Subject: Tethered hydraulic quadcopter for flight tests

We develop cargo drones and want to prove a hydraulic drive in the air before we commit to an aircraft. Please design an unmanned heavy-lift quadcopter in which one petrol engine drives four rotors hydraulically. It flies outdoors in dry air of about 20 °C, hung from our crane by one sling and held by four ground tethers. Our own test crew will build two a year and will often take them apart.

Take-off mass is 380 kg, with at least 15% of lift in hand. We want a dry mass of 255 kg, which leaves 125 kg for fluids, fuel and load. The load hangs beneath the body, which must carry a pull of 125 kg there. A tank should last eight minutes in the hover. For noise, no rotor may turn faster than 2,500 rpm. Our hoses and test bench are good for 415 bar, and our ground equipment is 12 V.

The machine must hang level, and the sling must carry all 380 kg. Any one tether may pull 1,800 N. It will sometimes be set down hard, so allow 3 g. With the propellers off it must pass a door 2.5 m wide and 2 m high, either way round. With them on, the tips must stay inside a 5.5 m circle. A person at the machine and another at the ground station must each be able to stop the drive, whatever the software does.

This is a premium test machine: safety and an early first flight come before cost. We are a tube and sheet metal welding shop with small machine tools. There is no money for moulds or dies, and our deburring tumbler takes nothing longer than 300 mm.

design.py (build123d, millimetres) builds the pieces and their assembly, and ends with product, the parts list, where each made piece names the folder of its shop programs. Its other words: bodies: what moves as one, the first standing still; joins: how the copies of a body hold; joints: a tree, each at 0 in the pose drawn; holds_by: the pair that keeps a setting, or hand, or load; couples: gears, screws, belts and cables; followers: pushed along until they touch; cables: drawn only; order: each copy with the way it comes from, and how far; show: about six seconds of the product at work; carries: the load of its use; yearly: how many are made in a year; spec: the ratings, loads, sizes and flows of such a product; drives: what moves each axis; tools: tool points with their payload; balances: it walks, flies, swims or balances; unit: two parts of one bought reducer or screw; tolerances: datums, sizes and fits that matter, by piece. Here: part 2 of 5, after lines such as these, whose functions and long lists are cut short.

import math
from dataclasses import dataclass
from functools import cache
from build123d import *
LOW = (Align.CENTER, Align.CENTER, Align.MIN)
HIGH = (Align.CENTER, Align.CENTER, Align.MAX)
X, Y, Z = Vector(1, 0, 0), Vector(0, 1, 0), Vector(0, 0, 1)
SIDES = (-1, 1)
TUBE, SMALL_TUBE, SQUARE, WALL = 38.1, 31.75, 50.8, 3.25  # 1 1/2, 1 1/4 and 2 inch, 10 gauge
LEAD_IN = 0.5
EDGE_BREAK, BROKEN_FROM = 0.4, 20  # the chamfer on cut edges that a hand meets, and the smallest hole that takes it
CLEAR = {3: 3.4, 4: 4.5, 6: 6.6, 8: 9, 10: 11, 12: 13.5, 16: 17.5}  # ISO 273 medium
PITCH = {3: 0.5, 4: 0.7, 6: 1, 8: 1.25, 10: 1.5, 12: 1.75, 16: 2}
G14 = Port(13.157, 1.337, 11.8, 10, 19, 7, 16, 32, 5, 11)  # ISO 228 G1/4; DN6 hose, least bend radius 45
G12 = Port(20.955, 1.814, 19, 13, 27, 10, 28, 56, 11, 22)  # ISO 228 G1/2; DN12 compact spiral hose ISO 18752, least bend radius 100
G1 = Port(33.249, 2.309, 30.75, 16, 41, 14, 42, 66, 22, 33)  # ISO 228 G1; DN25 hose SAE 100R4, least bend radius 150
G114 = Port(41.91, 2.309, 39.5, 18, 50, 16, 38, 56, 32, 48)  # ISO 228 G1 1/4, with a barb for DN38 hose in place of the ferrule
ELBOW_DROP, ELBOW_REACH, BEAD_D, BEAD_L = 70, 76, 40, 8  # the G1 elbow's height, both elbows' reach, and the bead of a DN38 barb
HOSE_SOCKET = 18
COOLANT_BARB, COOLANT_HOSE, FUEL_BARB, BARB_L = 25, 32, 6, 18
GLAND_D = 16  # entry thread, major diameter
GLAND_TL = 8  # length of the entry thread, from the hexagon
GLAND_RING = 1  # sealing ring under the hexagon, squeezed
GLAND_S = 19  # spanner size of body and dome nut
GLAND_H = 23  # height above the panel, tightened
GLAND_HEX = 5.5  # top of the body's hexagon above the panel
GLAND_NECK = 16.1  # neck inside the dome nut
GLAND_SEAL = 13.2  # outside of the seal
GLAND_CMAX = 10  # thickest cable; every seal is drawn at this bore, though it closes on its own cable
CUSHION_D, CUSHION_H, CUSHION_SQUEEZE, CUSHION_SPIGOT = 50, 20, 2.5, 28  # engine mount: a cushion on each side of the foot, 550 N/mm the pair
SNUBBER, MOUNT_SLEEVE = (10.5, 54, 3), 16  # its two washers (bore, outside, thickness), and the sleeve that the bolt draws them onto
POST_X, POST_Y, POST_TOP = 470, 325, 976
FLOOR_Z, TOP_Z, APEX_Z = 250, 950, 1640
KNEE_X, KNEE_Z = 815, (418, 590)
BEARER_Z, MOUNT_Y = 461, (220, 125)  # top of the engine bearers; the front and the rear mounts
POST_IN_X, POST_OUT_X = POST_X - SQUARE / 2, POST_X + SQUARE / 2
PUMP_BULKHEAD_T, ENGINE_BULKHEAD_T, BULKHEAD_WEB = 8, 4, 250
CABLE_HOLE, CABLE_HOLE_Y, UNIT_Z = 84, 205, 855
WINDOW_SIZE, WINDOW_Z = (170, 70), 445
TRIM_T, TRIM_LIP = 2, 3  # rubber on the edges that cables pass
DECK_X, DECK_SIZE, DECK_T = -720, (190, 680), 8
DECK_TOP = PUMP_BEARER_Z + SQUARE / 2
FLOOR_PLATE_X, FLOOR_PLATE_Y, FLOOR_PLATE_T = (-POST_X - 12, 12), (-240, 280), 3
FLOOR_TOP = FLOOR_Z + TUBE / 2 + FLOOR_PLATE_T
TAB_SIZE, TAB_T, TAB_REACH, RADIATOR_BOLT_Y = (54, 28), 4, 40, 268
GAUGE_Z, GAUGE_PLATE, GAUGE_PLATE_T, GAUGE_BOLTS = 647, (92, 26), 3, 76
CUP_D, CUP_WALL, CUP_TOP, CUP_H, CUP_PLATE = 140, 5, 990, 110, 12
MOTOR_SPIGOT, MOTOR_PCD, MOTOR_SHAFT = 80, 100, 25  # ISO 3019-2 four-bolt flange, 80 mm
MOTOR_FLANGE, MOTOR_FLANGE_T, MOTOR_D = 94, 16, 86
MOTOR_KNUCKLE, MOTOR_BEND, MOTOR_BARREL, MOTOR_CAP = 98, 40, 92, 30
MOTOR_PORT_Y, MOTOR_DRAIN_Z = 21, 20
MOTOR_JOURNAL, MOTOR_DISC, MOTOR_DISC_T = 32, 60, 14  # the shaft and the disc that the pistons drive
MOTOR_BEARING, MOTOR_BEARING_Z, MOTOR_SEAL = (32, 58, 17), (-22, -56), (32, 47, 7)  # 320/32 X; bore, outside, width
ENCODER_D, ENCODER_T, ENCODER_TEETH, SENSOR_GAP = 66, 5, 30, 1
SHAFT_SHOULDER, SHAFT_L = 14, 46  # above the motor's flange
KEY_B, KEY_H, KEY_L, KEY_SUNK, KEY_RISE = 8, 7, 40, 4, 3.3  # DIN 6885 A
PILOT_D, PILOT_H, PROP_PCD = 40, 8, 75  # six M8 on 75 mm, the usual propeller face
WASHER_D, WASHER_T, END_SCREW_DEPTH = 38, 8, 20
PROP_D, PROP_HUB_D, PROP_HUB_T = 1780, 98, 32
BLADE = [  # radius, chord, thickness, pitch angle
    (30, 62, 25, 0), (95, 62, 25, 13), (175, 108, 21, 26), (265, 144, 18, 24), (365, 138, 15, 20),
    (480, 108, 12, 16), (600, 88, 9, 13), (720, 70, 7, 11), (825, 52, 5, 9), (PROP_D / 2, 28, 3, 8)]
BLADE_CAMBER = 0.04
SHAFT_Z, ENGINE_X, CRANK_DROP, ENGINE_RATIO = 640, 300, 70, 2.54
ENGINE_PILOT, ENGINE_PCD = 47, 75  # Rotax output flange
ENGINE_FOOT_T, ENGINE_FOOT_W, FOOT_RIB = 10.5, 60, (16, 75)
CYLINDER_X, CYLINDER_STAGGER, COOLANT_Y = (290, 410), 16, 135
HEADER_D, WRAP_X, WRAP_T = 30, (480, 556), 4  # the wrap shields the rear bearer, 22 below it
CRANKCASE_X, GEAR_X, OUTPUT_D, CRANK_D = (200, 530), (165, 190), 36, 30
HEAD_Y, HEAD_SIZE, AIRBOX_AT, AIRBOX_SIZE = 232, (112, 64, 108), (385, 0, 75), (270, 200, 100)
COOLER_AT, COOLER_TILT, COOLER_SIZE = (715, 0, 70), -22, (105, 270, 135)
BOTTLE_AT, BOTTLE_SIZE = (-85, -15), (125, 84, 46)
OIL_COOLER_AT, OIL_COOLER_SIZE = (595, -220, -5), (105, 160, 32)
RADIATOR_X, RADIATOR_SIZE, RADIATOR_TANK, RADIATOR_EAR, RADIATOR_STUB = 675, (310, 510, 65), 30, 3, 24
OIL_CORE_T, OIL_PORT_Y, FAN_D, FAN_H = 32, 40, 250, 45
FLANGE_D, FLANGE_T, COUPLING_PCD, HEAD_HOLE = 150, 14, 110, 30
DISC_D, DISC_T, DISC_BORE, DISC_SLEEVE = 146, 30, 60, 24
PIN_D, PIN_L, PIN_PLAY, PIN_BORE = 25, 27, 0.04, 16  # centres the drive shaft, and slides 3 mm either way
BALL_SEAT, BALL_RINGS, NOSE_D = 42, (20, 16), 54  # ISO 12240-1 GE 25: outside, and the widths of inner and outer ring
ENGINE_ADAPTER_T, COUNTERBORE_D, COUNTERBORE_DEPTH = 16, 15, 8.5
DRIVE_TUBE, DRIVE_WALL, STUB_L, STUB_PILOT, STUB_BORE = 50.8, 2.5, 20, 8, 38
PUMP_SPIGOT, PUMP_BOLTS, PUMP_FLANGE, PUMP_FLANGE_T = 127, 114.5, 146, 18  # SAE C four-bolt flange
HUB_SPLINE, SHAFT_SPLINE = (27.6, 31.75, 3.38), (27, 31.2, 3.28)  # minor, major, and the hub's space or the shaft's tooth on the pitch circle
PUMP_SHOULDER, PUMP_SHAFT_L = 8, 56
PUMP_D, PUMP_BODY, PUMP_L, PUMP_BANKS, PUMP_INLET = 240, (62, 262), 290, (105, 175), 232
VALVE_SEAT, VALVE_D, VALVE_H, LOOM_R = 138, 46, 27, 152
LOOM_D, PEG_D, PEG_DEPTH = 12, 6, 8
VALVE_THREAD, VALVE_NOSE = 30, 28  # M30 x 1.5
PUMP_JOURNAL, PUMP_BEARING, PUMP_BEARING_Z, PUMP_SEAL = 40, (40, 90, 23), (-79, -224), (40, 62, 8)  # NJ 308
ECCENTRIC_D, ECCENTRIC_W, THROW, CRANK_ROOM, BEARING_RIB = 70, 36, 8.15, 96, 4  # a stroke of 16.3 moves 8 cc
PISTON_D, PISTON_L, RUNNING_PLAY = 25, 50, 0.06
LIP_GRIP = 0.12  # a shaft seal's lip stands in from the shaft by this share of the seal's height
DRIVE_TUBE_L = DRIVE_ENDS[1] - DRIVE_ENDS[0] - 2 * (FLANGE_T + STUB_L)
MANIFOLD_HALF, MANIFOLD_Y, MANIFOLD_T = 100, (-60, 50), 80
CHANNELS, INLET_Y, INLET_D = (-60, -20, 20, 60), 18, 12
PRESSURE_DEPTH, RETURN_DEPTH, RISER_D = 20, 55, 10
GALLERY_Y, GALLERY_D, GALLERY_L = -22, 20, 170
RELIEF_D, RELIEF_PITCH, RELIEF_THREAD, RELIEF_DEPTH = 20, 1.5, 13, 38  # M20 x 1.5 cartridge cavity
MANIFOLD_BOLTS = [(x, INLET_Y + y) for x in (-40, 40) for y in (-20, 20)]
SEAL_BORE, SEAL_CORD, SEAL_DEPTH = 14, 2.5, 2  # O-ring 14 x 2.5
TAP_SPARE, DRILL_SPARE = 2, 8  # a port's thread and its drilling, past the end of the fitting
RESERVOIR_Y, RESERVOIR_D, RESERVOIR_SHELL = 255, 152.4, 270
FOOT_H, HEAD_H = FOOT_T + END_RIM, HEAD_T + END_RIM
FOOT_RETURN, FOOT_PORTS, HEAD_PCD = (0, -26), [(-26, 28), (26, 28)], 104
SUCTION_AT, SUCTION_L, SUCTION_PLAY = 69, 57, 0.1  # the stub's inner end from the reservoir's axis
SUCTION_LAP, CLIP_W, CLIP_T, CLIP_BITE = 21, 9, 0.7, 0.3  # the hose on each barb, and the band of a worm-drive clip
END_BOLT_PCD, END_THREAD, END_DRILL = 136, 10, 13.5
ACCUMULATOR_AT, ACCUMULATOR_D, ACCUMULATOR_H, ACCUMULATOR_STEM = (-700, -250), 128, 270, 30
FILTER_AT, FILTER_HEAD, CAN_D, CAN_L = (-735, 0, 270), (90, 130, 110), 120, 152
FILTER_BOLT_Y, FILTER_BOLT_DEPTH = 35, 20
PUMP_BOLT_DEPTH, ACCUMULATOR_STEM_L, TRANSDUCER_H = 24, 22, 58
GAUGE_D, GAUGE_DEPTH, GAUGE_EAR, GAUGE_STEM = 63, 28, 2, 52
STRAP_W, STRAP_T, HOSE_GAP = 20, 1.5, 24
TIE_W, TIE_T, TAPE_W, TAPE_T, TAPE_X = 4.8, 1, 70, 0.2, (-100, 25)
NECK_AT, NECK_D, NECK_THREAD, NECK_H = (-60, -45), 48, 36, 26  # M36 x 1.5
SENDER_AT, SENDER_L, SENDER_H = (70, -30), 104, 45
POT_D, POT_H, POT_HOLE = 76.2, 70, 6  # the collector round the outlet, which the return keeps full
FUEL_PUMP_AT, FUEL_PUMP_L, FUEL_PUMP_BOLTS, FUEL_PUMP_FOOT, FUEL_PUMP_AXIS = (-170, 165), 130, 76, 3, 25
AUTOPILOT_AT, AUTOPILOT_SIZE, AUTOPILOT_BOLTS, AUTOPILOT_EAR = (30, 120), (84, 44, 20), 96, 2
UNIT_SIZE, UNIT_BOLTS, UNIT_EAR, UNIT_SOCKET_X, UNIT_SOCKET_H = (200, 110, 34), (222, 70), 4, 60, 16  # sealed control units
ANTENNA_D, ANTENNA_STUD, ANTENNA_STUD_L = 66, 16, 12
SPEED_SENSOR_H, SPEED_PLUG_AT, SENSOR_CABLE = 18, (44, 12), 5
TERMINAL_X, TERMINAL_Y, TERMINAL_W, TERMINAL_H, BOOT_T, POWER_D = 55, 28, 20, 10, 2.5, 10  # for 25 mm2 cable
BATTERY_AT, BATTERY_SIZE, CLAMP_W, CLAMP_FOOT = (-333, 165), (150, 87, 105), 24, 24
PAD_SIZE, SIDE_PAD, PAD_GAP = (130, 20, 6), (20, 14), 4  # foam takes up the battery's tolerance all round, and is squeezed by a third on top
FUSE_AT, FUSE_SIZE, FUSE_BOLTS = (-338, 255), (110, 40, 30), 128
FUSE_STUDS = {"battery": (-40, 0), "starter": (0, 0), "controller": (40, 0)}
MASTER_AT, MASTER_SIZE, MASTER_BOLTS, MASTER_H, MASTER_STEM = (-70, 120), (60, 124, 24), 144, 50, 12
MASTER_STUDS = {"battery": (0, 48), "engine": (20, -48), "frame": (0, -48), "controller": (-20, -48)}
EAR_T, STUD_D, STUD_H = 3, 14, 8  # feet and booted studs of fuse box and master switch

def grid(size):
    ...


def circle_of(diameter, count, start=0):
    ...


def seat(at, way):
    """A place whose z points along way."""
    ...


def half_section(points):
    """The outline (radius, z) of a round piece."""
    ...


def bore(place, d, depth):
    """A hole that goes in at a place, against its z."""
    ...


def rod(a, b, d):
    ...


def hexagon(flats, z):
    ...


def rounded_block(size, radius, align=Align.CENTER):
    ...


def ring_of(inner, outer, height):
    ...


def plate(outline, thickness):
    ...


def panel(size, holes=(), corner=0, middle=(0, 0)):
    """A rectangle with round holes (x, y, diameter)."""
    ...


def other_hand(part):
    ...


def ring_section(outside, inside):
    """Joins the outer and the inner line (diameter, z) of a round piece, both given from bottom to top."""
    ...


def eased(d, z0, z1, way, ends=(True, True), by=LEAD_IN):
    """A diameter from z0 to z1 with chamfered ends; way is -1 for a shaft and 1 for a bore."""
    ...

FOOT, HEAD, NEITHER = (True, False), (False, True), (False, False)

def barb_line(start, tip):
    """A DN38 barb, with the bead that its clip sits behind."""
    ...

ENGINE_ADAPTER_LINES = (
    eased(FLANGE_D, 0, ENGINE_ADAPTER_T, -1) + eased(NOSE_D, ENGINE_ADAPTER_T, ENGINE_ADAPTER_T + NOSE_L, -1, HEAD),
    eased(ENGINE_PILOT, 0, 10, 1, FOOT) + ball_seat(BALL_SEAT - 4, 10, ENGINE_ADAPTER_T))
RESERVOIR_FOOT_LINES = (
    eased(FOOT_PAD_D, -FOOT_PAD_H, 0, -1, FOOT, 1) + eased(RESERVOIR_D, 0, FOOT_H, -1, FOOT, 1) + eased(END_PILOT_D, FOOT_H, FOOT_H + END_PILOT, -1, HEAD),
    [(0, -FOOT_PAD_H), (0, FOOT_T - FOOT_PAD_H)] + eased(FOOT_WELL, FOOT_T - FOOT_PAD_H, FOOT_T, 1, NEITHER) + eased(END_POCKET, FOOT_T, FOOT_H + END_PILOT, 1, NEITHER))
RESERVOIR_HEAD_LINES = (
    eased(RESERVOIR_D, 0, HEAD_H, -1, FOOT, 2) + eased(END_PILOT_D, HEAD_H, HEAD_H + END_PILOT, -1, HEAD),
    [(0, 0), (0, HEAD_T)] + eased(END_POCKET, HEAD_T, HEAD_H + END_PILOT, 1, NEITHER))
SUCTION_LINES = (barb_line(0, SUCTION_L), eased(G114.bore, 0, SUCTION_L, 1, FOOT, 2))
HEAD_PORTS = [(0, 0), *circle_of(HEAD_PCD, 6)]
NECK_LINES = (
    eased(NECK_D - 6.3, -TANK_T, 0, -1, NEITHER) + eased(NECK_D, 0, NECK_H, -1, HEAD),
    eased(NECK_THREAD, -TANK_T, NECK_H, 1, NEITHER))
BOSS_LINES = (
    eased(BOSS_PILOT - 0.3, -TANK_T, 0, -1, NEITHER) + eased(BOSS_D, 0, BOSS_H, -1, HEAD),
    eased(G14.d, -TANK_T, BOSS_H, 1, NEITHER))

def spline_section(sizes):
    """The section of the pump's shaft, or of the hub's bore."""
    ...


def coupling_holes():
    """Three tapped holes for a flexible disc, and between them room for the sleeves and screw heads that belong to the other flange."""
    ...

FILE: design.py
def make_drive_tube():
    with BuildPart() as tube:
        Cylinder(DRIVE_TUBE / 2, DRIVE_TUBE_L, align=LOW)
        Hole(DRIVE_TUBE / 2 - DRIVE_WALL)
    return tube.part


def make_engine_adapter():
    with BuildPart() as adapter:
        revolve(ring_section(*ENGINE_ADAPTER_LINES), Axis.Z)
        coupling_holes()
        with Locations((0, 0, ENGINE_ADAPTER_T)), PolarLocations(ENGINE_PCD / 2, 6, 30):
            CounterBoreHole(CLEAR[8] / 2, COUNTERBORE_D / 2, COUNTERBORE_DEPTH)
    return adapter.part


SUCTION_Z = SHAFT_Z - PUMP_D / 2 - 4 - G114.height
SUCTION_HOLE = seat((RESERVOIR_D / 2, 0, SUCTION_Z - DECK_TOP - FOOT_H), X)


def make_reservoir_shell():
    with BuildPart() as shell:
        Cylinder(RESERVOIR_D / 2, RESERVOIR_SHELL, align=LOW)
        Hole(RESERVOIR_D / 2 - WALL)
        bore(SUCTION_HOLE, G114.ferrule + SUCTION_PLAY, 3 * WALL)
    return shell.part


def make_reservoir_foot():
    with BuildPart() as foot:
        revolve(ring_section(*RESERVOIR_FOOT_LINES), Axis.Z)
        with Locations(FOOT_RETURN):
            Hole(G1.d / 2)
        with Locations(*FOOT_PORTS):
            Hole(G12.d / 2)
        for spot in circle_of(END_BOLT_PCD, 4, 45):
            bore(seat(spot, -Z), 6, END_THREAD)
            bore(seat(spot, -Z), 6 - PITCH[6], END_DRILL)
    return foot.part


def make_reservoir_head():
    with BuildPart() as head:
        revolve(ring_section(*RESERVOIR_HEAD_LINES), Axis.Z)
        with Locations(*HEAD_PORTS):
            Hole(G14.d / 2)
    return head.part


def make_suction_stub():
    with BuildPart() as stub:
        revolve(ring_section(*SUCTION_LINES), Axis.Z)
    return stub.part


def make_collector_pot():
    with BuildPart() as pot:
        Cylinder(POT_D / 2, POT_H, align=LOW)
        Hole(POT_D / 2 - WALL)
        bore(seat((POT_D / 2, 0, POT_HOLE), X), POT_HOLE, POT_D)
    return pot.part


def make_filler_neck():
    with BuildPart() as neck:
        revolve(ring_section(*NECK_LINES), Axis.Z)
    return neck.part


def make_tank_boss():
    with BuildPart() as boss:
        revolve(ring_section(*BOSS_LINES), Axis.Z)
    return boss.part


PRESSURE_PORTS = [seat((x, MANIFOLD_Y[1], -PRESSURE_DEPTH), Y) for x in CHANNELS]
SENSOR_PORTS = [seat((x, MANIFOLD_Y[0], -PRESSURE_DEPTH), -Y) for x in CHANNELS]
RETURN_PORTS = [seat((x, MANIFOLD_Y[0], -RETURN_DEPTH), -Y) for x in CHANNELS]
RELIEF_PORTS = [seat((x, INLET_Y, -MANIFOLD_T), -Z) for x in CHANNELS]
GALLERY_PORT = seat((-MANIFOLD_HALF, GALLERY_Y, -RETURN_DEPTH), -X)


def tapped_port(place, port):
    bore(place, port.d, port.length + TAP_SPARE)
    bore(place, port.drill, port.length + DRILL_SPARE)


def make_manifold():
    """Each pump outlet rises to its hose, with a transducer below it and a relief valve behind it that spills into the return gallery.

    The inlets are reamed, because the valves' noses seal in them.
    """
    low, high = MANIFOLD_Y
    with BuildPart() as block:
        with Locations((0, (low + high) / 2)):
            Box(2 * MANIFOLD_HALF, high - low, MANIFOLD_T, align=HIGH)
        chamfer(block.edges(), EDGE_BREAK)
        for x, pressure, sensor, back, relief in zip(CHANNELS, PRESSURE_PORTS, SENSOR_PORTS, RETURN_PORTS, RELIEF_PORTS):
            bore(Pos(x, INLET_Y), INLET_D, MANIFOLD_T)
            bore(Pos(x, INLET_Y), SEAL_BORE + 2 * SEAL_CORD, SEAL_DEPTH)
            bore(relief, RELIEF_D, RELIEF_THREAD)
            bore(relief, RELIEF_D - RELIEF_PITCH, RELIEF_DEPTH)
            bore(pressure, RISER_D, high - low)
            bore(back, RISER_D, INLET_Y - low)
            for place, port in ((pressure, G12), (sensor, G14), (back, G12)):
                tapped_port(place, port)
        bore(GALLERY_PORT, GALLERY_D, GALLERY_L)
        tapped_port(GALLERY_PORT, G1)
        with Locations(*MANIFOLD_BOLTS):
            Hole(CLEAR[10] / 2)
    return block.part


# ======== Bought: propellers and motors

def blade_section(radius, chord, thickness, pitch):
    """A cambered section across x; its leading edge is high and points to +y."""
    camber = BLADE_CAMBER * chord if pitch else 0
    points = []
    for k in range(16):
        turn = 2 * math.pi * k / 16
        back = (1 - math.cos(turn)) / 2
        height = camber * (4 * back * (1 - back) - 0.6) + thickness / 2 * math.sin(turn) * (1.25 - 0.7 * back)
        points.append(Vector(radius, chord * (0.42 - back), height).rotate(Axis.X, pitch) + Z * (PROP_HUB_T / 2))
    return Face(Wire([Edge.make_spline(points, periodic=True, parameters=list(range(17)))]))


@cache
def make_anticlockwise_propeller():
    with BuildPart() as blade:
        loft([blade_section(*row) for row in BLADE])
    with BuildPart() as propeller:
        Cylinder(PROP_HUB_D / 2, PROP_HUB_T, align=LOW)
        with PolarLocations(0, 2):
            add(blade.part)
        Hole(PILOT_D / 2)
        with PolarLocations(PROP_PCD / 2, 6, 30):
            Hole(CLEAR[8] / 2)
    return propeller.part


def make_clockwise_propeller():
    return other_hand(make_anticlockwise_propeller())


BARREL = Pos(0, 0, -MOTOR_KNUCKLE) * Rot(0, 180 + MOTOR_BEND, 0)  # z runs down the bent barrel, toward the cage
MOTOR_PORTS = {s: BARREL * Pos(0, s * MOTOR_PORT_Y, MOTOR_BARREL) for s in SIDES}
MOTOR_SIDES = {s: BARREL * seat((0, s * (MOTOR_D / 2 + 3), MOTOR_DRAIN_Z), Y * s) for s in SIDES}  # the case's two drain ports
MOTOR_DISC_Z = MOTOR_BEARING_Z[1] - 1 - MOTOR_DISC_T
MOTOR_SENSORS = {  # on both sides, level with the toothed wheel and open to it
    s: Plane((0, s * (ENCODER_D / 2 + SENSOR_GAP + G14.length), MOTOR_DISC_Z + ENCODER_T / 2), x_dir=-Z, z_dir=Y * s).location for s in SIDES}


def roller_bearing(size, taper=0):
    # It stands on z = 0; rings and rollers are one piece that stays with the case, with play on the shaft
    inner, outer, width = size
    pitch, roller = (inner + outer) / 2, 0.5 * (outer - inner) / 2
    with BuildPart() as bearing:
        for low, high in ((inner + RUNNING_PLAY, pitch - 0.9 * roller), (pitch + 0.9 * roller, outer)):
            slope = [taper * width * (inner + 1 < d < outer) for d in (low, high)]
            revolve(ring_section([(high + slope[1], 0), (high - slope[1], width)], [(low + slope[0], 0), (low - slope[0], width)]), Axis.Z)
        with Locations((0, 0, width / 2)), PolarLocations(pitch / 2, 14):
            Cylinder(roller / 2, 0.7 * width, rotation=(0, -math.degrees(math.atan(taper)), 0))
    return bearing.part


def lip_seal(size):
    """Drawn free: the shaft spreads its lip."""
    inner, outer, width = size
    lip = inner - LIP_GRIP * (outer - inner)
    with BuildPart() as seal:
        revolve(ring_section([(outer, 0), (outer, width)], [(outer - 4, 0), (outer - 4, width - 2), (inner + 5, width - 2), (inner + 4, 1), (lip, 1), (lip, 2), (inner + 2, width)]), Axis.Z)
    return seal.part


def make_motor_bearing():
    return roller_bearing(MOTOR_BEARING, 0.2)


def make_motor_seal():
    return lip_seal(MOTOR_SEAL)


def make_motor_case():
    with BuildPart() as case:
        with BuildSketch():
            Rectangle(MOTOR_FLANGE, MOTOR_FLANGE)
            Circle(MOTOR_PCD / 2 + 11, mode=Mode.INTERSECT)
        extrude(amount=-MOTOR_FLANGE_T)
        revolve(ring_section(eased(MOTOR_SPIGOT - 0.05, 0, CUP_PLATE - 3, -1, HEAD), [(0, 0), (0, CUP_PLATE - 3)]), Axis.Z)
        Cylinder(MOTOR_D / 2 - 3, MOTOR_KNUCKLE, align=HIGH)
        with Locations(BARREL):
            Sphere(MOTOR_D / 2 + 1)
            Cylinder(MOTOR_D / 2 - 1, MOTOR_BARREL - 1, align=LOW)
            with Locations((0, 0, MOTOR_BARREL)):
                add(rounded_block((MOTOR_D + 2, MOTOR_D + 2, MOTOR_CAP), 5, HIGH))
        with Locations(*MOTOR_SIDES.values(), *MOTOR_SENSORS.values()):
            Cylinder(11, 12, align=HIGH)
        for place in (*MOTOR_SIDES.values(), *MOTOR_SENSORS.values()):
            bore(place, G14.d, G14.length + 1)
        for place in MOTOR_PORTS.values():
            bore(place, G12.d, G12.length + 1)
        for spot in circle_of(MOTOR_PCD, 4, 45):
            bore(Pos(*spot), CLEAR[8], MOTOR_FLANGE_T)
        bore(Pos(0, 0, CUP_PLATE), MOTOR_JOURNAL + 4, CUP_PLATE - MOTOR_DISC_Z)
        bore(Pos(0, 0, MOTOR_SEAL[2]), MOTOR_SEAL[1], MOTOR_SEAL[2])
        for z in MOTOR_BEARING_Z:
            bore(Pos(0, 0, z + MOTOR_BEARING[2]), *MOTOR_BEARING[1:])
        bore(Pos(0, 0, MOTOR_BEARING_Z[1]), ENCODER_D + 2 * SENSOR_GAP, MOTOR_DISC_T + 6)
    return case.part


KEY_SEAT = Plane((MOTOR_SHAFT / 2 - KEY_SUNK, 0, SHAFT_SHOULDER + SHAFT_L / 2), x_dir=Z, z_dir=X)


def make_motor_shaft():
    tip = SHAFT_SHOULDER + SHAFT_L
    with BuildPart() as shaft:
        disc = MOTOR_DISC_Z + MOTOR_DISC_T
        steps = [(MOTOR_DISC, MOTOR_DISC_Z), (MOTOR_DISC, disc), (MOTOR_JOURNAL, disc), (MOTOR_JOURNAL, SHAFT_SHOULDER), *eased(MOTOR_SHAFT - 0.02, SHAFT_SHOULDER, tip, -1, HEAD)]
        revolve(ring_section(steps, [(0, MOTOR_DISC_Z), (0, tip)]), Axis.Z)
        with Locations((0, 0, MOTOR_DISC_Z)), PolarLocations(0, ENCODER_TEETH // 2):
            Box(ENCODER_D - 0.2, 3, ENCODER_T, align=LOW)
        with BuildSketch(KEY_SEAT):
            SlotOverall(KEY_L, KEY_B)
        extrude(amount=KEY_H, mode=Mode.SUBTRACT)
        bore(Pos(0, 0, tip), 8, END_SCREW_DEPTH)
    return shaft.part


def make_shaft_key():
    with BuildPart() as key:
        with BuildSketch():
            SlotOverall(KEY_L, KEY_B)
        extrude(amount=KEY_H)
        chamfer(key.edges().group_by(Axis.Z)[-1], 0.3)
    return key.part


# ======== Bought: engine, drawn about its output flange with x toward its rear

FOOT_Z = BEARER_Z + SNUBBER[2] + CUSHION_H - SHAFT_Z
MOUNT_H = 2 * CUSHION_H + ENGINE_FOOT_T
FEET_X = (POST_X - ENGINE_X, KNEE_X - ENGINE_X)
CYLINDERS = [(x + s * CYLINDER_STAGGER / 2, s) for x in CYLINDER_X for s in SIDES]
COOLER = Pos(*COOLER_AT) * Rot(0, COOLER_TILT, 0)
BOTTLE = COOLER * Pos(COOLER_SIZE[0] / 2, *BOTTLE_AT) * Rot(0, 90, 0)
COOLANT_X, HEADER_Z = (RADIATOR_TANK - RADIATOR_SIZE[0]) / 2, -CRANK_DROP - HEAD_SIZE[2] / 2 - 14
COOLANT_STUBS = [Vector(RADIATOR_X + COOLANT_X - ENGINE_X, s * COOLANT_Y, -142) for s in SIDES]
FUEL_STUBS = [Vector(AIRBOX_AT[0] - AIRBOX_SIZE[0] / 2 - 20, s * 22, AIRBOX_AT[2] + 14) for s in SIDES]
ENGINE_SOCKETS = {"harness": Vector(225, -55, 45), "starter": Vector(225, 55, 45)}
GEARBOX_SOCKETS = {"fans": Vector(170, -92, -45), "earth": Vector(170, 92, -45)}


def engine_feet(k):
    """The front (0) or the rear (1) pair, with the holes for the cushions' spigots."""
    with BuildSketch(Plane.XY.offset(FOOT_Z)) as feet:
        with Locations((FEET_X[k], 0)):
            SlotCenterToCenter(2 * MOUNT_Y[k], ENGINE_FOOT_W, rotation=90)
            with GridLocations(0, 2 * MOUNT_Y[k], 1, 2):
                Circle(CUSHION_SPIGOT / 2, mode=Mode.SUBTRACT)
    return feet.sketch


def make_engine_block():
    (front, rear), crank = CRANKCASE_X, -CRANK_DROP
    fins = [(r, y + step) for y in range(104, 194, 12) for r, step in ((42, 0), (54, 0), (54, 4), (42, 4))]
    with BuildPart() as barrel:
        revolve(half_section([(0, 80), (42, 80), *fins, (42, 205), (0, 205)]), Axis.Z)
    with BuildPart() as block:
        with BuildSketch(Plane.YZ.offset(front)):
            with Locations((0, -62.5)):
                RectangleRounded(190, 175, 30)
        extrude(amount=rear - front)
        extrude(engine_feet(1), amount=ENGINE_FOOT_T)
        for x, s in CYLINDERS:
            with Locations(seat((x, 0, crank), Y * s)):
                add(barrel.part)
            with Locations((x, s * HEAD_Y, crank)):
                add(rounded_block(HEAD_SIZE, 8))
            with Locations((x, s * (HEAD_Y + 36), crank)):  # rocker cover
                add(rounded_block((94, 40, 88), 14))
        rod((rear, 0, crank), (rear + 55, 0, crank), 156)  # generator
        rod((rear + 55, 0, crank), (rear + 80, 0, crank), 84)  # water pump
        rod((rear - 15, -78, 18), (rear + 105, -78, 18), 72)  # starter
        for stub in COOLANT_STUBS:
            add(pipe([stub, stub + Z * 42, (CYLINDER_X[0], stub.Y, stub.Z + 42)], COOLANT_BARB, 20))
        for socket in ENGINE_SOCKETS.values():
            rod(socket, socket - Z * 30, 24)
        bore(seat((front, 0, crank), -X), CRANK_D + 0.06, rear - front + 0.1)
    return block.part


def make_engine_gearbox():
    front = CRANKCASE_X[0]
    with BuildPart() as gearbox:
        with BuildSketch(Plane.YZ.offset(front)):
            with Locations((0, -30)):
                SlotOverall(205, 150, rotation=90)
        extrude(amount=-62)
        fillet(gearbox.faces().sort_by(Axis.X)[0].edges(), 14)
        with Locations(seat((24, 0, 0), X)):
            Cone(34, 58, 120, align=LOW)
        extrude(engine_feet(0), amount=ENGINE_FOOT_T)
        with BuildSketch(Plane.YZ.offset(FEET_X[0])), Locations((0, FOOT_Z)):
            Trapezoid(2 * MOUNT_Y[0] - ENGINE_FOOT_W, FOOT_RIB[1], 30, align=(Align.CENTER, Align.MIN))
        extrude(amount=FOOT_RIB[0] / 2, both=True)
        rod(*GEARBOX_SOCKETS.values(), STUD_D)
        face = seat((front, 0, 0), X)
        bore(face, OUTPUT_D + 0.06, front)
        bore(face, 2 * CRANK_DROP - 30, front - GEAR_X[0] + 0.1)
        bore(seat((front, 0, -CRANK_DROP), X), 50, front - GEAR_X[0] + 0.1)
    return gearbox.part


def make_engine_output_shaft():
    """Along z, from the flange's face into the gearbox; the wheel is drawn at its pitch circle."""
    wheel = 2 * CRANK_DROP * ENGINE_RATIO / (1 + ENGINE_RATIO) - 0.5
    steps = eased(ENGINE_PILOT - 0.05, -8, 0, -1, FOOT) + [(124, 0), (124, 12), (OUTPUT_D, 12), (OUTPUT_D, GEAR_X[0]), (wheel, GEAR_X[0]), (wheel, GEAR_X[1])]
    with BuildPart() as shaft:
        revolve(ring_section(steps, [(0, -8), (0, GEAR_X[1])]), Axis.Z)
        for spot in circle_of(ENGINE_PCD, 6, 30):
            bore(seat(spot, -Z), 8, 12)
    return shaft.part


def make_engine_crankshaft():
    pinion = 2 * CRANK_DROP / (1 + ENGINE_RATIO) - 0.5
    steps = [(pinion, GEAR_X[0]), (pinion, CRANKCASE_X[0] - 0.1), (CRANK_D, CRANKCASE_X[0] - 0.1), (CRANK_D, CRANKCASE_X[1])]
    with BuildPart() as crank:
        revolve(ring_section(steps, [(0, GEAR_X[0]), (0, CRANKCASE_X[1])]), Axis.Z)
    return crank.part


def pipe(corners, d, radius):
    with BuildPart() as piece:
        with BuildLine() as line:
            FilletPolyline(*corners, radius=radius)
        with BuildSketch(Plane(line.line @ 0, z_dir=line.line % 0)):
            Circle(d / 2)
        sweep()
    return piece.part


def make_engine_airbox():
    head_top, cooler = HEAD_SIZE[2] / 2 - CRANK_DROP, (COOLER * Pos(-COOLER_SIZE[0] / 2 + 20, 0, 25)).position
    with BuildPart() as airbox:
        with Locations(AIRBOX_AT):
            add(rounded_block(AIRBOX_SIZE, 28))
        for x, s in CYLINDERS:  # intake runners
            add(pipe([(x, s * 60, AIRBOX_AT[2]), (x, s * HEAD_Y, AIRBOX_AT[2]), (x, s * HEAD_Y, head_top)], 40, 70))
        for stub in FUEL_STUBS:
            rod(stub, stub + X * 30, FUEL_BARB)
        rod(Vector(AIRBOX_AT) + X * 100, cooler, 60)  # charge pipe
        with Locations(COOLER):
            Box(*COOLER_SIZE, mode=Mode.SUBTRACT)
        add(engine_block(), mode=Mode.SUBTRACT)
    return airbox.part


def make_engine_intercooler():
    with BuildPart() as cooler:
        with Locations(COOLER):
            Box(*COOLER_SIZE)
        fillet(cooler.edges().filter_by(Axis.Y), 14)
        with Locations(COOLER * Pos(0, 0, COOLER_SIZE[2] / 2)), GridLocations(0, 18, 1, 12):
            Box(COOLER_SIZE[0] - 32, 8, 12, mode=Mode.SUBTRACT)
    return cooler.part


def make_engine_exhaust():
    """Headers under the heads, the silencer across the rear, and the turbocharger on it."""
    silencer = Vector(668, 0, -112)
    turbo = silencer + Vector(14, -40, 62)
    with BuildPart() as exhaust:
        with Locations(seat(silencer, Y)):
            Cylinder(50, 300)
        fillet(exhaust.edges().filter_by(GeomType.CIRCLE), 14)
        for s in SIDES:
            add(pipe([(CYLINDER_X[0] - 10, s * HEAD_Y, HEADER_Z), (600, s * HEAD_Y, HEADER_Z), (silencer.X, s * 120, silencer.Z)], HEADER_D, 70))
        rod(turbo - Y * 35, turbo + Y * 35, 84)
        rod(turbo, (COOLER * Pos(-10, turbo.Y, -30)).position, 46)
        rod(silencer + Y * 90, silencer + Vector(50, 90, -80), 40)  # tail pipe
        with Locations(COOLER):
            Box(*COOLER_SIZE, mode=Mode.SUBTRACT)
        add(engine_block(), mode=Mode.SUBTRACT)
    return exhaust.part


def make_exhaust_wrap():
    return ring_of(HEADER_D, HEADER_D + 2 * WRAP_T, WRAP_X[1] - WRAP_X[0])


def make_engine_oil_tank():
    at = Vector(CRANKCASE_X[1] + 68, 164, -50)
    with BuildPart() as tank:
        with Locations(at):
            Cylinder(52, 170, align=LOW)
        fillet(tank.edges().filter_by(GeomType.CIRCLE), 18)
        rod(at, at + Z * 186, 40)
        rod(at + Z * 25, (CRANKCASE_X[1] + 25, 0, -CRANK_DROP + 20), 26)  # bracket
        add(engine_block(), mode=Mode.SUBTRACT)
    return tank.part


def make_engine_oil_cooler():
    """It lies flat at the edge of the rotors' wash, on its two pipes."""
    at = Vector(OIL_COOLER_AT)
    with BuildPart() as cooler:
        with Locations(at):
            add(rounded_block(OIL_COOLER_SIZE, 5))
            with GridLocations(12, 0, 7, 1):
                Box(6, OIL_COOLER_SIZE[1] - 44, OIL_COOLER_SIZE[2], mode=Mode.SUBTRACT)
        for x in (-40, -20):
            start = at + Vector(x, OIL_COOLER_SIZE[1] / 2 - 11)
            add(pipe([start, (start.X, start.Y, -CRANK_DROP), (start.X, -60, -CRANK_DROP)], 16, 24))
        add(engine_block(), mode=Mode.SUBTRACT)
    return cooler.part


engine_block = cache(make_engine_block)


def make_coolant_bottle():
    return rounded_block(BOTTLE_SIZE, 16, LOW)


def make_coolant_cap():
    with BuildPart() as cap:
        Cylinder(24, 24, align=LOW)
        fillet(cap.edges().group_by(Axis.Z)[-1], 5)
    return cap.part


def make_flexible_disc():
    with BuildPart() as disc:
        with Locations((0, 0, 3)):
            Cylinder(DISC_D / 2, DISC_T - 6, align=LOW)
        Hole(DISC_BORE / 2)
        with PolarLocations(COUPLING_PCD / 2, 6):
            Cylinder(DISC_SLEEVE / 2, DISC_T, align=LOW)
            Hole(6.1)
    return disc.part


def make_centring_bearing():
    # Drawn about the middle of its ball, with both rings as one piece
    with BuildPart() as bearing:
        Cylinder(BALL_SEAT / 2, BALL_RINGS[1])
        chamfer(bearing.edges().filter_by(GeomType.CIRCLE), LEAD_IN)
        Cylinder(PIN_D / 2 + 2.5, BALL_RINGS[0])
        Hole(PIN_D / 2)
    return bearing.part


RADIATOR_BOLTS = [(x - RADIATOR_X, s * RADIATOR_BOLT_Y) for x in (POST_OUT_X + TAB_REACH, KNEE_X - SQUARE / 2 - TAB_REACH) for s in SIDES]
RADIATOR_FLOOR = -RADIATOR_EAR - RADIATOR_SIZE[2]
RADIATOR_PORTS = [seat((-RADIATOR_SIZE[0] / 2, s * OIL_PORT_Y, RADIATOR_FLOOR + OIL_CORE_T / 2), -X) for s in SIDES]
FAN_SOCKET = seat((-RADIATOR_SIZE[0] / 2 - 16, -COOLANT_Y, RADIATOR_FLOOR + OIL_CORE_T / 2), -X)


def make_radiator():
    """It hangs from z = 0 by its two side flanges: the coolant core, the oil core under it, and two fans that blow up through both."""
    length, width, _ = RADIATOR_SIZE
    with BuildPart() as radiator:
        with Locations((0, 0, -RADIATOR_EAR)):
            Box(*RADIATOR_SIZE, align=HIGH)
            with GridLocations(0, 20, 1, 24):
                Box(length - 2 * RADIATOR_TANK, 12, 10, mode=Mode.SUBTRACT)
        with BuildSketch():
            with Locations(((POST_X + KNEE_X) / 2 - RADIATOR_X, 0)), GridLocations(0, width + 10, 1, 2):
                RectangleRounded(KNEE_X - POST_X - SQUARE - 2 * TAB_REACH + 28, 40, 8)
            with Locations(*RADIATOR_BOLTS):
                Circle(CLEAR[6] / 2, mode=Mode.SUBTRACT)
        extrude(amount=-RADIATOR_EAR)
        with Locations((COOLANT_X, 0, -RADIATOR_EAR)), GridLocations(0, 2 * COOLANT_Y, 1, 2):
            Cylinder(COOLANT_BARB / 2, RADIATOR_STUB + RADIATOR_EAR, align=LOW)
        with Locations((0, 0, RADIATOR_FLOOR)), GridLocations(0, width / 2, 1, 2):
            Cylinder(FAN_D / 2, FAN_H, align=HIGH)
            Cylinder(FAN_D / 2 - 4, FAN_H, align=HIGH, mode=Mode.SUBTRACT)
            Cylinder(45, FAN_H + 8, align=HIGH)
            with Locations((0, 0, -FAN_H / 2)), PolarLocations(FAN_D / 3 - 2, 7):
                Box(FAN_D / 3 - 2, 40, 2, rotation=(30, 0, 0))
        with Locations(FAN_SOCKET):
            Cylinder(9, 20, align=HIGH)
        for place in RADIATOR_PORTS:
            bore(place, G12.d, G12.length + 3)
    return radiator.part


# ======== Bought: pump and oil circuit

VALVE_SEATS = [Rot(0, 0, 30 * bank + 60 * k) * seat((VALVE_SEAT, 0, -z), X) for bank, z in enumerate(PUMP_BANKS) for k in range(6)]
PUMP_INLET_PORT, PUMP_GAUGE_PORT, PUMP_SENSOR_PORT = (Rot(0, 0, turn) * seat((PUMP_D / 2 + 4, 0, -PUMP_INLET), X) for turn in (270, 135, 225))  # all open to the crankcase
ECCENTRICS = [Vector(THROW * s, 0, -z) for s, z in zip((1, -1), PUMP_BANKS)]  # the two banks work half a turn apart
PISTON_LIFTS = [Plane(at).z_dir.dot(ECCENTRICS[k // 6]) for k, at in enumerate(VALVE_SEATS)]
PISTONS = [at * Pos(0, 0, ECCENTRIC_D / 2 + lift - VALVE_SEAT) for at, lift in zip(VALVE_SEATS, PISTON_LIFTS)]
LOOM_Z = -sum(PUMP_BANKS) / 2
LOOM_PEGS = [Rot(0, 0, 15 + 90 * k) * seat((LOOM_R, 0, 0), X) for k in range(4)]


def make_pump_case():
    with BuildPart() as case:
        with Locations((0, 0, -PUMP_BODY[0])):
            Cylinder(PUMP_D / 2, PUMP_BODY[1] - PUMP_BODY[0], align=HIGH)
        chamfer(case.edges().filter_by(GeomType.CIRCLE), 6)
        Cylinder(58, PUMP_BODY[0], align=HIGH)
        extrude(panel((PUMP_FLANGE, PUMP_FLANGE), [(x, y, CLEAR[12]) for x, y in grid((PUMP_BOLTS, PUMP_BOLTS))], corner=14), amount=-PUMP_FLANGE_T)
        revolve(ring_section(eased(PUMP_SPIGOT - 0.05, 0, PUMP_SHOULDER - 1, -1, HEAD), [(0, 0), (0, PUMP_SHOULDER - 1)]), Axis.Z)
        with Locations((0, INLET_Y / 2, -PUMP_L)):  # port plate
            Box(2 * MANIFOLD_HALF - 20, 100, PUMP_L - PUMP_BODY[1], align=LOW)
        with Locations(*VALVE_SEATS):
            Cylinder(VALVE_D / 2 + 3, 30, align=HIGH)
        for place, port in ((PUMP_INLET_PORT, G114), (PUMP_GAUGE_PORT, G14), (PUMP_SENSOR_PORT, G14)):
            with Locations(place):
                Cylinder(port.flats / 2 + 3, 30, align=HIGH)
            bore(place, port.d, port.length + 4)
        for x in CHANNELS:
            bore(seat((x, INLET_Y, -PUMP_L), -Z), INLET_D, 20)
        for x, y in MANIFOLD_BOLTS:
            bore(seat((x, y, -PUMP_L), -Z), 10, PUMP_BOLT_DEPTH)
        front, rear = PUMP_BEARING_Z
        bore(Pos(0, 0, PUMP_SHOULDER), PUMP_JOURNAL + 4, PUMP_SHOULDER - rear + 2)
        bore(Pos(), *PUMP_SEAL[1:])
        for z in PUMP_BEARING_Z:
            bore(Pos(0, 0, z + PUMP_BEARING[2]), *PUMP_BEARING[1:])
        bore(Pos(0, 0, front - BEARING_RIB), CRANK_ROOM, front - rear - PUMP_BEARING[2] - 2 * BEARING_RIB)
        for place in VALVE_SEATS:
            bore(place, PISTON_D + RUNNING_PLAY, VALVE_SEAT - ECCENTRIC_D / 2)
            bore(place, VALVE_THREAD, VALVE_NOSE + 3)
        for place in LOOM_PEGS:
            bore(Pos(0, 0, LOOM_Z) * place, PEG_D, LOOM_R - PUMP_D / 2 + PEG_DEPTH)
    return case.part


def make_pump_shaft():
    with BuildPart() as shaft:
        with Locations((0, 0, PUMP_SHOULDER)):
            Cylinder(PUMP_JOURNAL / 2, PUMP_SHOULDER - PUMP_BEARING_Z[1], align=HIGH)
        with Locations(*ECCENTRICS):
            Cylinder(ECCENTRIC_D / 2, ECCENTRIC_W)
        extrude(spline_section(SHAFT_SPLINE), amount=PUMP_SHAFT_L, dir=Z)
        bore(Pos(0, 0, PUMP_SHAFT_L), 8, END_SCREW_DEPTH)
    return shaft.part


def make_pump_valve():
    with BuildPart() as valve:
        Cylinder(VALVE_D / 2, VALVE_H, align=LOW)
        chamfer(valve.edges().group_by(Axis.Z)[-1], 3)
        stud(VALVE_THREAD, VALVE_NOSE)
    return valve.part


def make_pump_piston():
    with BuildPart() as piston:
        Cylinder(PISTON_D / 2, PISTON_L, align=LOW)
        chamfer(piston.edges().filter_by(GeomType.CIRCLE), LEAD_IN)
        bore(Pos(0, 0, PISTON_L), PISTON_D - 9, PISTON_L - 10)
    return piston.part


def make_pump_bearing():
    return roller_bearing(PUMP_BEARING)


def make_pump_seal():
    return lip_seal(PUMP_SEAL)


def make_valve_loom():
    """The moulded ring between the two banks, on four pegs, that the valves' leads plug into."""
    with BuildPart() as loom:
        with BuildSketch(Plane.XZ), Locations((LOOM_R, 0)):
            RectangleRounded(LOOM_D, LOOM_D, 2)
        revolve(axis=Axis.Z)
        with Locations(*LOOM_PEGS):
            Cylinder(PEG_D / 2, LOOM_R - PUMP_D / 2 + PEG_DEPTH, align=HIGH)
    return loom.part


def stud(d, length):
    """A threaded stud under z = 0, with a chamfered tip."""
    revolve(ring_section(eased(d, -length, 0, -1, FOOT, min(0.6, 0.12 * d)), [(0, -length), (0, 0)]), Axis.Z)


def hose_end(port):
    with BuildPart() as end:
        stud(port.d, port.length)
        extrude(hexagon(port.flats, 0), amount=port.hexagon)
        neck = port.hexagon + 4
        line = [(0.7 * port.ferrule, port.hexagon), (0.7 * port.ferrule, neck), *eased(port.ferrule, neck, port.height, -1, by=1)]
        revolve(ring_section(line, [(0, port.hexagon), (0, port.height)]), Axis.Z)
        Hole(port.bore / 2)
        bore(Pos(0, 0, port.height), port.hose + 0.4, HOSE_SOCKET)
    return end.part

def elbow(port, drop, tail):
    """A swivel stud whose tube bends toward +x at a height; tail is the outline (diameter, x) of its end."""
    bend, end = tail[0][1], Plane((0, 0, drop), z_dir=X)
    way = [(0, 0, 1), (0, 0, drop), (bend + 1, 0, drop)]
    with BuildPart() as piece:
        stud(port.d, port.length)
        extrude(hexagon(port.flats, 0), amount=port.hexagon)
        add(pipe(way, port.bore + 5, bend - 1))
        add(end.location * revolved(tail))
        add(pipe([(0, 0, -port.length), way[1], (ELBOW_REACH, 0, drop)], port.bore, bend - 1), mode=Mode.SUBTRACT)
        if port.hose < port.ferrule:
            bore(end.location * Pos(0, 0, ELBOW_REACH), port.hose + 0.4, HOSE_SOCKET)
    return piece.part


def revolved(line):
    with BuildPart() as piece:
        revolve(ring_section(line, [(0, line[0][1]), (0, line[-1][1])]), Axis.Z)
    return piece.part


def make_elbow_hose_end():
    return elbow(G1, ELBOW_DROP, eased(G1.ferrule, ELBOW_REACH - G1.height + G1.hexagon + 8, ELBOW_REACH, -1, by=1))


def make_suction_elbow():
    return elbow(G114, G114.height, barb_line(G114.bore, ELBOW_REACH))


def worm_drive(hose):
    """The band and the screw of a clip round a hose, which ends on z = 0."""
    with Locations((0, 0, 1 - BARB_L / 2)):
        Cylinder(hose / 2 + CLIP_T, CLIP_W)
        with Locations((hose / 2 + 3.5, 0, 0)):
            Cylinder(3.5, 16, rotation=(90, 0, 0))


def hose_clip(barb, outside):
    # It sits on a barb under z = 0, and is drawn as one piece with the end of the hose that it squeezes
    with BuildPart() as clip:
        Cylinder(outside / 2, BARB_L - 2, align=HIGH)
        worm_drive(outside)
        Hole(barb / 2)
    return clip.part


def make_coolant_hose_clip():
    return hose_clip(COOLANT_BARB, COOLANT_HOSE)


def make_fuel_hose_clip():
    return hose_clip(FUEL_BARB, G14.hose)


def make_suction_hose_clip():
    with BuildPart() as clip:
        worm_drive(G114.hose - 2 * CLIP_BITE)
        Hole(G114.hose / 2 - CLIP_BITE)
    return clip.part


def make_suction_hose_end():
    # The length of the hose that a barb and its bead stretch, drawn free and as a piece of its own
    return ring_of(G114.ferrule - 0.4, G114.hose, SUCTION_LAP)


def make_small_hose_end():
    return hose_end(G14)


def make_motor_hose_end():
    return hose_end(G12)


def make_large_hose_end():
    return hose_end(G1)


def sensor(height):
    """A G1/4 sensor with an M12 plug on it."""
    with BuildPart() as piece:
        stud(G14.d, G14.length)
        extrude(hexagon(G14.flats, 0), amount=G14.hexagon)
        Cylinder(8.5, height - 22, align=LOW)
        Cylinder(7, height, align=LOW)
    return piece.part


def make_speed_sensor():
    """Short enough to stay inside the cup; its plug swivels, and points down past the cup's rim."""
    reach, level = SPEED_PLUG_AT
    with BuildPart() as piece:
        stud(G14.d, G14.length)
        extrude(hexagon(G14.flats, 0), amount=5)
        Cylinder(7.5, SPEED_SENSOR_H, align=LOW)
        rod((0, 0, level), (reach, 0, level), 9)
        rod((reach - 16, 0, level), (reach, 0, level), 11)
    return piece.part


def make_boost_sensor():
    return sensor(TRANSDUCER_H)


def make_fuel_level_probe():
    with BuildPart() as probe:
        add(sensor(SENDER_H))
        Cylinder(4, SENDER_L, align=HIGH)
    return probe.part


def port_fitting(d, height):
    with BuildPart() as fitting:
        stud(G14.d, G14.length)
        extrude(hexagon(G14.flats, 0), amount=G14.hexagon)
        add(revolved(eased(d, G14.hexagon, height, -1, HEAD, 1.5)))
    return fitting.part


def make_test_coupling():
    return port_fitting(14, G14.height)


def make_fill_coupling():
    return port_fitting(17, 42)


def make_boost_relief_valve():
    return port_fitting(18, 50)


def make_pressure_transducer():
    return sensor(TRANSDUCER_H)


def make_relief_valve():
    with BuildPart() as valve:
        stud(RELIEF_D, RELIEF_THREAD - 2)
        Cylinder(8, RELIEF_DEPTH - 1, align=HIGH)
        Cylinder(INLET_D / 2 - 0.04, RELIEF_DEPTH + 10, align=HIGH)
        extrude(hexagon(24, 0), amount=12)
        Cylinder(10, 36, align=LOW)
        extrude(hexagon(13, 36), amount=8)
    return valve.part


def make_port_plug():
    with BuildPart() as plug:
        stud(G14.d, G14.length)
        Cylinder(9, 3, align=LOW)
        extrude(hexagon(6, 3), amount=-7, mode=Mode.SUBTRACT)
    return plug.part


def make_port_seal():
    with BuildPart() as ring:
        Torus((SEAL_BORE + SEAL_CORD) / 2, SEAL_CORD / 2)
    return ring.part


FILTER_PAD = DECK_TOP - DECK_T - FILTER_AT[2]
FILTER_INLET = seat((0, -FILTER_HEAD[1] / 2, 0), -Y)
FILTER_OUTLET = seat((0, 0, -FILTER_HEAD[2] / 2), -Z)
FILTER_BYPASS = seat((0, FILTER_HEAD[1] / 2, 0), Y)  # the far end of the inlet gallery, ahead of the elements


def make_filter_head():
    length, width, height = FILTER_HEAD
    with BuildPart() as head:
        add(rounded_block((length - 24, width, height), 8))
        for s in SIDES:
            rod(X * (s * (length / 2 - 14)), X * (s * length / 2), CAN_D - 4)
        with BuildSketch():
            SlotCenterToCenter(2 * FILTER_BOLT_Y, 30, rotation=90)
        extrude(amount=FILTER_PAD)
        for s in SIDES:
            bore(Pos(0, s * FILTER_BOLT_Y, FILTER_PAD), 10, FILTER_BOLT_DEPTH)
        for place, port in ((FILTER_INLET, G1), (FILTER_OUTLET, G1), (FILTER_BYPASS, G12)):
            bore(place, port.d, port.length + 3)
    return head.part


def make_filter_can():
    with BuildPart() as can:
        Cylinder(CAN_D / 2, CAN_L, align=LOW)
        fillet(can.edges().group_by(Axis.Z)[-1], 14)
        Cylinder(CAN_D / 2 + 2, 7, align=LOW)  # rolled seam
    return can.part


def make_accumulator():
    with BuildPart() as bottle:
        with Locations((0, 0, 10)):
            Cylinder(ACCUMULATOR_D / 2, ACCUMULATOR_H - 30, align=LOW)
        fillet(bottle.edges().filter_by(GeomType.CIRCLE), 45)
        Cylinder(25, 25, align=LOW)
        Cylinder(9, ACCUMULATOR_H, align=LOW)  # air valve
        stud(ACCUMULATOR_STEM, ACCUMULATOR_STEM_L)
        bore(seat((0, 0, -ACCUMULATOR_STEM_L), -Z), G12.d, G12.length + 3)
    return bottle.part


def thin_nut(d, flats, height):
    with BuildPart() as nut:
        extrude(hexagon(flats, 0), amount=height)
        Hole(d / 2)
    return nut.part


def make_accumulator_nut():
    return thin_nut(ACCUMULATOR_STEM, 41, 10)


def make_boost_gauge():
    with BuildPart() as gauge:
        Cylinder(GAUGE_D / 2, GAUGE_DEPTH, align=LOW)
        fillet(gauge.edges().group_by(Axis.Z)[-1], 3)
        bore(Pos(0, 0, GAUGE_DEPTH), GAUGE_D - 8, 1.5)
        extrude(panel((GAUGE_BOLTS + 12, 16), [(s * GAUGE_BOLTS / 2, 0, CLEAR[4]) for s in SIDES], corner=5), amount=GAUGE_EAR)
        rod((0, 0, GAUGE_DEPTH / 2), (0, GAUGE_STEM, GAUGE_DEPTH / 2), 13)
    return gauge.part


HOSE_DROP = math.sqrt((TUBE / 2 + G12.hose / 2 + 1) ** 2 - (HOSE_GAP / 2) ** 2)  # a pair of hoses under a tube
DRAIN_DROP = HOSE_DROP + math.sqrt((G12.hose / 2 + G14.hose / 2 + 0.5) ** 2 - (HOSE_GAP / 2) ** 2)  # the case drain in the groove between them
HANGER_Z = FLOOR_Z - (TUBE + G12.hose) / 2 - 1
BUNDLES = {"Cable tie": (SENSOR_CABLE,), "Lead tie": (5, 8, 5), "Loom tie": (6, 10, 10), "Fuel hose tie": (G14.hose, G14.hose), "Skid tape": (9, 9)}


def bundle(name):
    """What a tie holds side by side under a tube: (x, y, diameter) of each."""
    sizes = BUNDLES[name]
    turns = [(sum(sizes[:k]) + d / 2 - sum(sizes) / 2 + k - (len(sizes) - 1) / 2) / (TUBE / 2 + 4) for k, d in enumerate(sizes)]
    return [(((TUBE + d) / 2 + 0.5) * math.sin(turn), -((TUBE + d) / 2 + 0.5) * math.cos(turn), d) for d, turn in zip(sizes, turns)]


def band(inside, width, thickness):
    with BuildPart() as piece:
        with BuildSketch():
            add(inside)
            offset(amount=thickness)
            add(inside, mode=Mode.SUBTRACT)
        extrude(amount=width / 2, both=True)
    return piece.part


def strap(width, thickness, held):
    """A band drawn tight round a tube and what lies under it; held: (x, y, diameter) of each."""
    circles = [(0, 0, TUBE)] + [(x, y, d + 1) for x, y, d in held]
    with BuildSketch() as inside:
        for k, (x, y, d) in enumerate(circles):
            x2, y2, d2 = circles[(k + 1) % len(circles)]
            span = Vector(x2 - x, y2 - y)
            with Locations((x, y)):
                Circle(d / 2)
            ways = [span.normalized().rotate(Axis.Z, s * math.degrees(math.acos((d - d2) / 2 / span.length))) for s in SIDES]
            a, b = ([Vector(*at) + way * (size / 2) for way in ways] for at, size in (((x, y), d), ((x2, y2), d2)))
            Polygon(a[0], b[0], b[1], a[1], align=None)
    return band(inside.sketch, width, thickness)


def make_hose_strap():
    return strap(STRAP_W, STRAP_T, [(-HOSE_GAP / 2, -HOSE_DROP, G12.hose), (0, -DRAIN_DROP, G14.hose), (HOSE_GAP / 2, -HOSE_DROP, G12.hose)])


def make_hose_hanger():
    """A loop round a pair of hoses, which hangs by its eyelet under y = 0."""
    height = FLOOR_TOP - FLOOR_PLATE_T - STRAP_T - HANGER_Z + G12.hose / 2 + 0.5
    with BuildSketch() as inside:
        with Locations((0, -STRAP_T)):
            Rectangle(HOSE_GAP + G12.hose + 1, height, align=(Align.CENTER, Align.MAX))
        fillet(inside.vertices(), G12.hose / 2)
    with BuildPart() as hanger:
        add(band(inside.sketch, STRAP_W, STRAP_T))
        bore(seat((0, 0, 0), Y), CLEAR[6], 2 * STRAP_T)
    return hanger.part


def make_cable_strap():
    return strap(2 * STRAP_W + 10, TIE_T, bundle("Cable tie"))


def make_tie(name):
    return strap(*((TAPE_W, TAPE_T) if name == "Skid tape" else (TIE_W, TIE_T)), bundle(name))


# ======== Bought: fuel and electrics

def make_fuel_pump():
    with BuildPart() as pump:
        with Locations(seat((0, 0, FUEL_PUMP_AXIS), Y)):
            Cylinder(FUEL_PUMP_AXIS - 2, FUEL_PUMP_L - 2 * BARB_L)
            Cylinder(FUEL_BARB / 2, FUEL_PUMP_L)
        extrude(panel((FUEL_PUMP_BOLTS + 20, 40), [(s * FUEL_PUMP_BOLTS / 2, 0, CLEAR[6]) for s in SIDES], corner=6), amount=FUEL_PUMP_FOOT)
        Cylinder(8, 2 * FUEL_PUMP_AXIS + 10, align=LOW)  # socket
    return pump.part


def make_filler_cap():
    with BuildPart() as cap:
        stud(NECK_THREAD, 12)
        Cylinder(NECK_D / 2 + 3, 14, align=LOW)
        with PolarLocations(NECK_D / 2 + 7, 10):
            Cylinder(6, 14, align=LOW, mode=Mode.SUBTRACT)
    return cap.part


def make_battery():
    with BuildPart() as battery:
        add(rounded_block(BATTERY_SIZE, 4, LOW))
        with Locations((0, TERMINAL_Y, BATTERY_SIZE[2])), GridLocations(2 * TERMINAL_X, 0, 2, 1):
            Box(TERMINAL_W, TERMINAL_W, TERMINAL_H, align=LOW)
    return battery.part


def make_terminal_boot():
    """Stretched over a terminal and the lug on it."""
    with BuildPart() as boot:
        Box(TERMINAL_W + 2 * BOOT_T, TERMINAL_W + 2 * BOOT_T, TERMINAL_H + BOOT_T, align=LOW)
        fillet(boot.edges().filter_by(Axis.Z), BOOT_T)
        Cylinder(POWER_D / 2 + BOOT_T, TERMINAL_H + 8, align=LOW)
        Hole(POWER_D / 2)
        Box(TERMINAL_W - 0.3, TERMINAL_W - 0.3, TERMINAL_H, align=LOW, mode=Mode.SUBTRACT)
    return boot.part


def make_battery_pad():
    return plate(panel(PAD_SIZE[:2]), PAD_SIZE[2])


def make_battery_side_pad():
    return plate(panel(SIDE_PAD), PAD_GAP)


def stud_box(size, ears, bolts, studs):
    with BuildPart() as box:
        Box(*size, align=LOW)
        fillet(box.edges().filter_by(Axis.Z), 6)
        extrude(panel(ears, [(x, y, CLEAR[6]) for x, y in bolts], corner=6), amount=EAR_T)
        with Locations(*((x, y, size[2]) for x, y in studs.values())):
            Cylinder(STUD_D / 2, STUD_H, align=LOW)
    return box.part


def make_fuse_box():
    return stud_box(FUSE_SIZE, (FUSE_BOLTS + 18, 20), [(s * FUSE_BOLTS / 2, 0) for s in SIDES], FUSE_STUDS)


def make_master_switch_body():
    with BuildPart() as body:
        add(stud_box(MASTER_SIZE, (20, MASTER_BOLTS + 18), [(0, s * MASTER_BOLTS / 2) for s in SIDES], MASTER_STUDS))
        Cylinder(MASTER_SIZE[0] / 2 - 3, MASTER_H, align=LOW)
        bore(Pos(0, 0, MASTER_H), MASTER_STEM + 0.2, MASTER_STEM + 0.1)
    return body.part


def make_master_switch_knob():
    with BuildPart() as knob:
        Cylinder(MASTER_STEM / 2, 2 * MASTER_STEM)
        with Locations((0, 0, 0.1)):
            Cylinder(22, 6, align=LOW)
            add(rounded_block((14, 48, 24), 4, LOW))
    return knob.part


def edge_trim(length, height):
    """A rubber U-section round a hole in the pump bulkhead, drawn about the middle of the plate."""
    def hole(wider):
        with BuildSketch() as outline:
            SlotOverall(length + 2 * wider, height + 2 * wider) if length > height else Circle(height / 2 + wider)
        return outline.sketch

    half = PUMP_BULKHEAD_T / 2
    with BuildPart() as trim:
        extrude(hole(TRIM_LIP), amount=half + TRIM_T, both=True)
        extrude(hole(TRIM_LIP), amount=half, both=True, mode=Mode.SUBTRACT)
        extrude(hole(0), amount=half, both=True)
        extrude(hole(-TRIM_T), amount=half + TRIM_T, both=True, mode=Mode.SUBTRACT)
    return trim.part


def make_loom_grommet():
    return edge_trim(CABLE_HOLE, CABLE_HOLE)


def make_window_grommet():
    return edge_trim(*WINDOW_SIZE)


def control_unit():
    with BuildPart() as unit:
        Box(*UNIT_SIZE, align=LOW)
        fillet(unit.edges().filter_by(Axis.Z), 10)
        extrude(panel((UNIT_BOLTS[0] + 18, UNIT_BOLTS[1] + 18), [(x, y, CLEAR[6]) for x, y in grid(UNIT_BOLTS)], corner=8), amount=UNIT_EAR)
        with Locations((0, 0, UNIT_SIZE[2])):
            with GridLocations(9, 0, 8, 1):
                Box(3, UNIT_SIZE[1] - 20, 8, align=LOW)
            with GridLocations(2 * UNIT_SOCKET_X, 0, 2, 1):
                Box(28, 48, UNIT_SOCKET_H, align=LOW)
    return unit.part


def make_pump_controller():
    return control_unit()


def make_engine_control_unit():
    return control_unit()


def make_autopilot():
    with BuildPart() as unit:
        Box(*AUTOPILOT_SIZE, align=LOW)
        fillet(unit.edges().filter_by(Axis.Z), 6)
        extrude(panel((AUTOPILOT_BOLTS + 10, 14), [(s * AUTOPILOT_BOLTS / 2, 0, CLEAR[3]) for s in SIDES], corner=4), amount=AUTOPILOT_EAR)
    return unit.part


def make_satellite_antenna():
    with BuildPart() as antenna:
        Cylinder(ANTENNA_D / 2, 18, align=LOW)
        fillet(antenna.edges().group_by(Axis.Z)[-1], 10)
        stud(ANTENNA_STUD, ANTENNA_STUD_L)
    return antenna.part


def make_antenna_nut():
    return thin_nut(ANTENNA_STUD, 22, 5)


# ======== Bought: catalogue units

def gland_helper(s, z, h):
    with BuildPart() as hexagon:
        with Locations((0, 0, z)):
            Cylinder(0.578 * s, h, align=(Align.CENTER, Align.CENTER, Align.MIN))
        chamfer(hexagon.faces().sort_by(Axis.Z)[-1].edges(), 0.05 * s)
        with BuildSketch(Plane.XY.offset(z)):
            RegularPolygon(s / 2, 6, major_radius=False)
        extrude(amount=h, mode=Mode.INTERSECT)
    return hexagon.part


def make_gland_body():
    r, top, end = GLAND_D / 2, 0.66 * GLAND_H, GLAND_RING - GLAND_TL
    with BuildPart() as body:
        add(gland_helper(GLAND_S, GLAND_RING, GLAND_HEX - GLAND_RING))
        with BuildSketch(Plane.XZ):  # entry thread below, neck for the dome nut above
            Polygon((0, end), (r - 0.7, end), (r, end + 0.7), (r, GLAND_RING + 0.5), (GLAND_NECK / 2, GLAND_RING + 0.5), (GLAND_NECK / 2, top), (0, top), align=None)
        revolve(axis=Axis.Z)
        with BuildSketch(Plane.XZ):  # cable bore, and the pocket of the seal
            Polygon((0, -GLAND_TL - 1), (GLAND_CMAX / 2 + 0.4, -GLAND_TL - 1), (GLAND_CMAX / 2 + 0.4, GLAND_HEX), (GLAND_SEAL / 2, GLAND_HEX), (GLAND_SEAL / 2, top + 1), (0, top + 1), align=None)
        revolve(axis=Axis.Z, mode=Mode.SUBTRACT)
    return body.part


def make_gland_seal():
    with BuildPart() as seal:
        with BuildSketch(Plane.XZ):
            Polygon((GLAND_CMAX / 2, GLAND_HEX), (GLAND_SEAL / 2 - 0.05, GLAND_HEX), (GLAND_SEAL / 2 - 0.05, 0.7 * GLAND_H), (GLAND_CMAX / 2 + 0.6, 0.93 * GLAND_H), (GLAND_CMAX / 2, 0.93 * GLAND_H), align=None)
        revolve(axis=Axis.Z)
        with BuildSketch():  # the sealing ring under the hexagon
            Circle(GLAND_S / 2)
            Circle(GLAND_D / 2 + 0.1, mode=Mode.SUBTRACT)
        extrude(amount=GLAND_RING)
    return seal.part


def make_gland_dome_nut():
    low, mouth = GLAND_HEX + 1, GLAND_CMAX / 2 + 0.7
    with BuildPart() as nut:
        add(gland_helper(GLAND_S, low, 0.64 * GLAND_H - low))
        with BuildSketch(Plane.XZ):  # the rounded dome
            with BuildLine():
                Polyline((0, low), (0.48 * GLAND_S, low), (0.48 * GLAND_S, 0.7 * GLAND_H))
                RadiusArc((0.48 * GLAND_S, 0.7 * GLAND_H), (mouth + 0.5, GLAND_H), -0.42 * GLAND_S)
                Polyline((mouth + 0.5, GLAND_H), (0, GLAND_H), (0, low))
            make_face()
        revolve(axis=Axis.Z)
        with BuildSketch(Plane.XZ):  # thread, then the cone that squeezes the seal
            Polygon((0, low - 1), (GLAND_NECK / 2 + 0.05, low - 1), (GLAND_NECK / 2 + 0.05, 0.67 * GLAND_H), (GLAND_SEAL / 2, 0.7 * GLAND_H + 0.1), (mouth, 0.93 * GLAND_H), (mouth, GLAND_H + 1), (0, GLAND_H + 1), align=None)
        revolve(axis=Axis.Z, mode=Mode.SUBTRACT)
    return nut.part
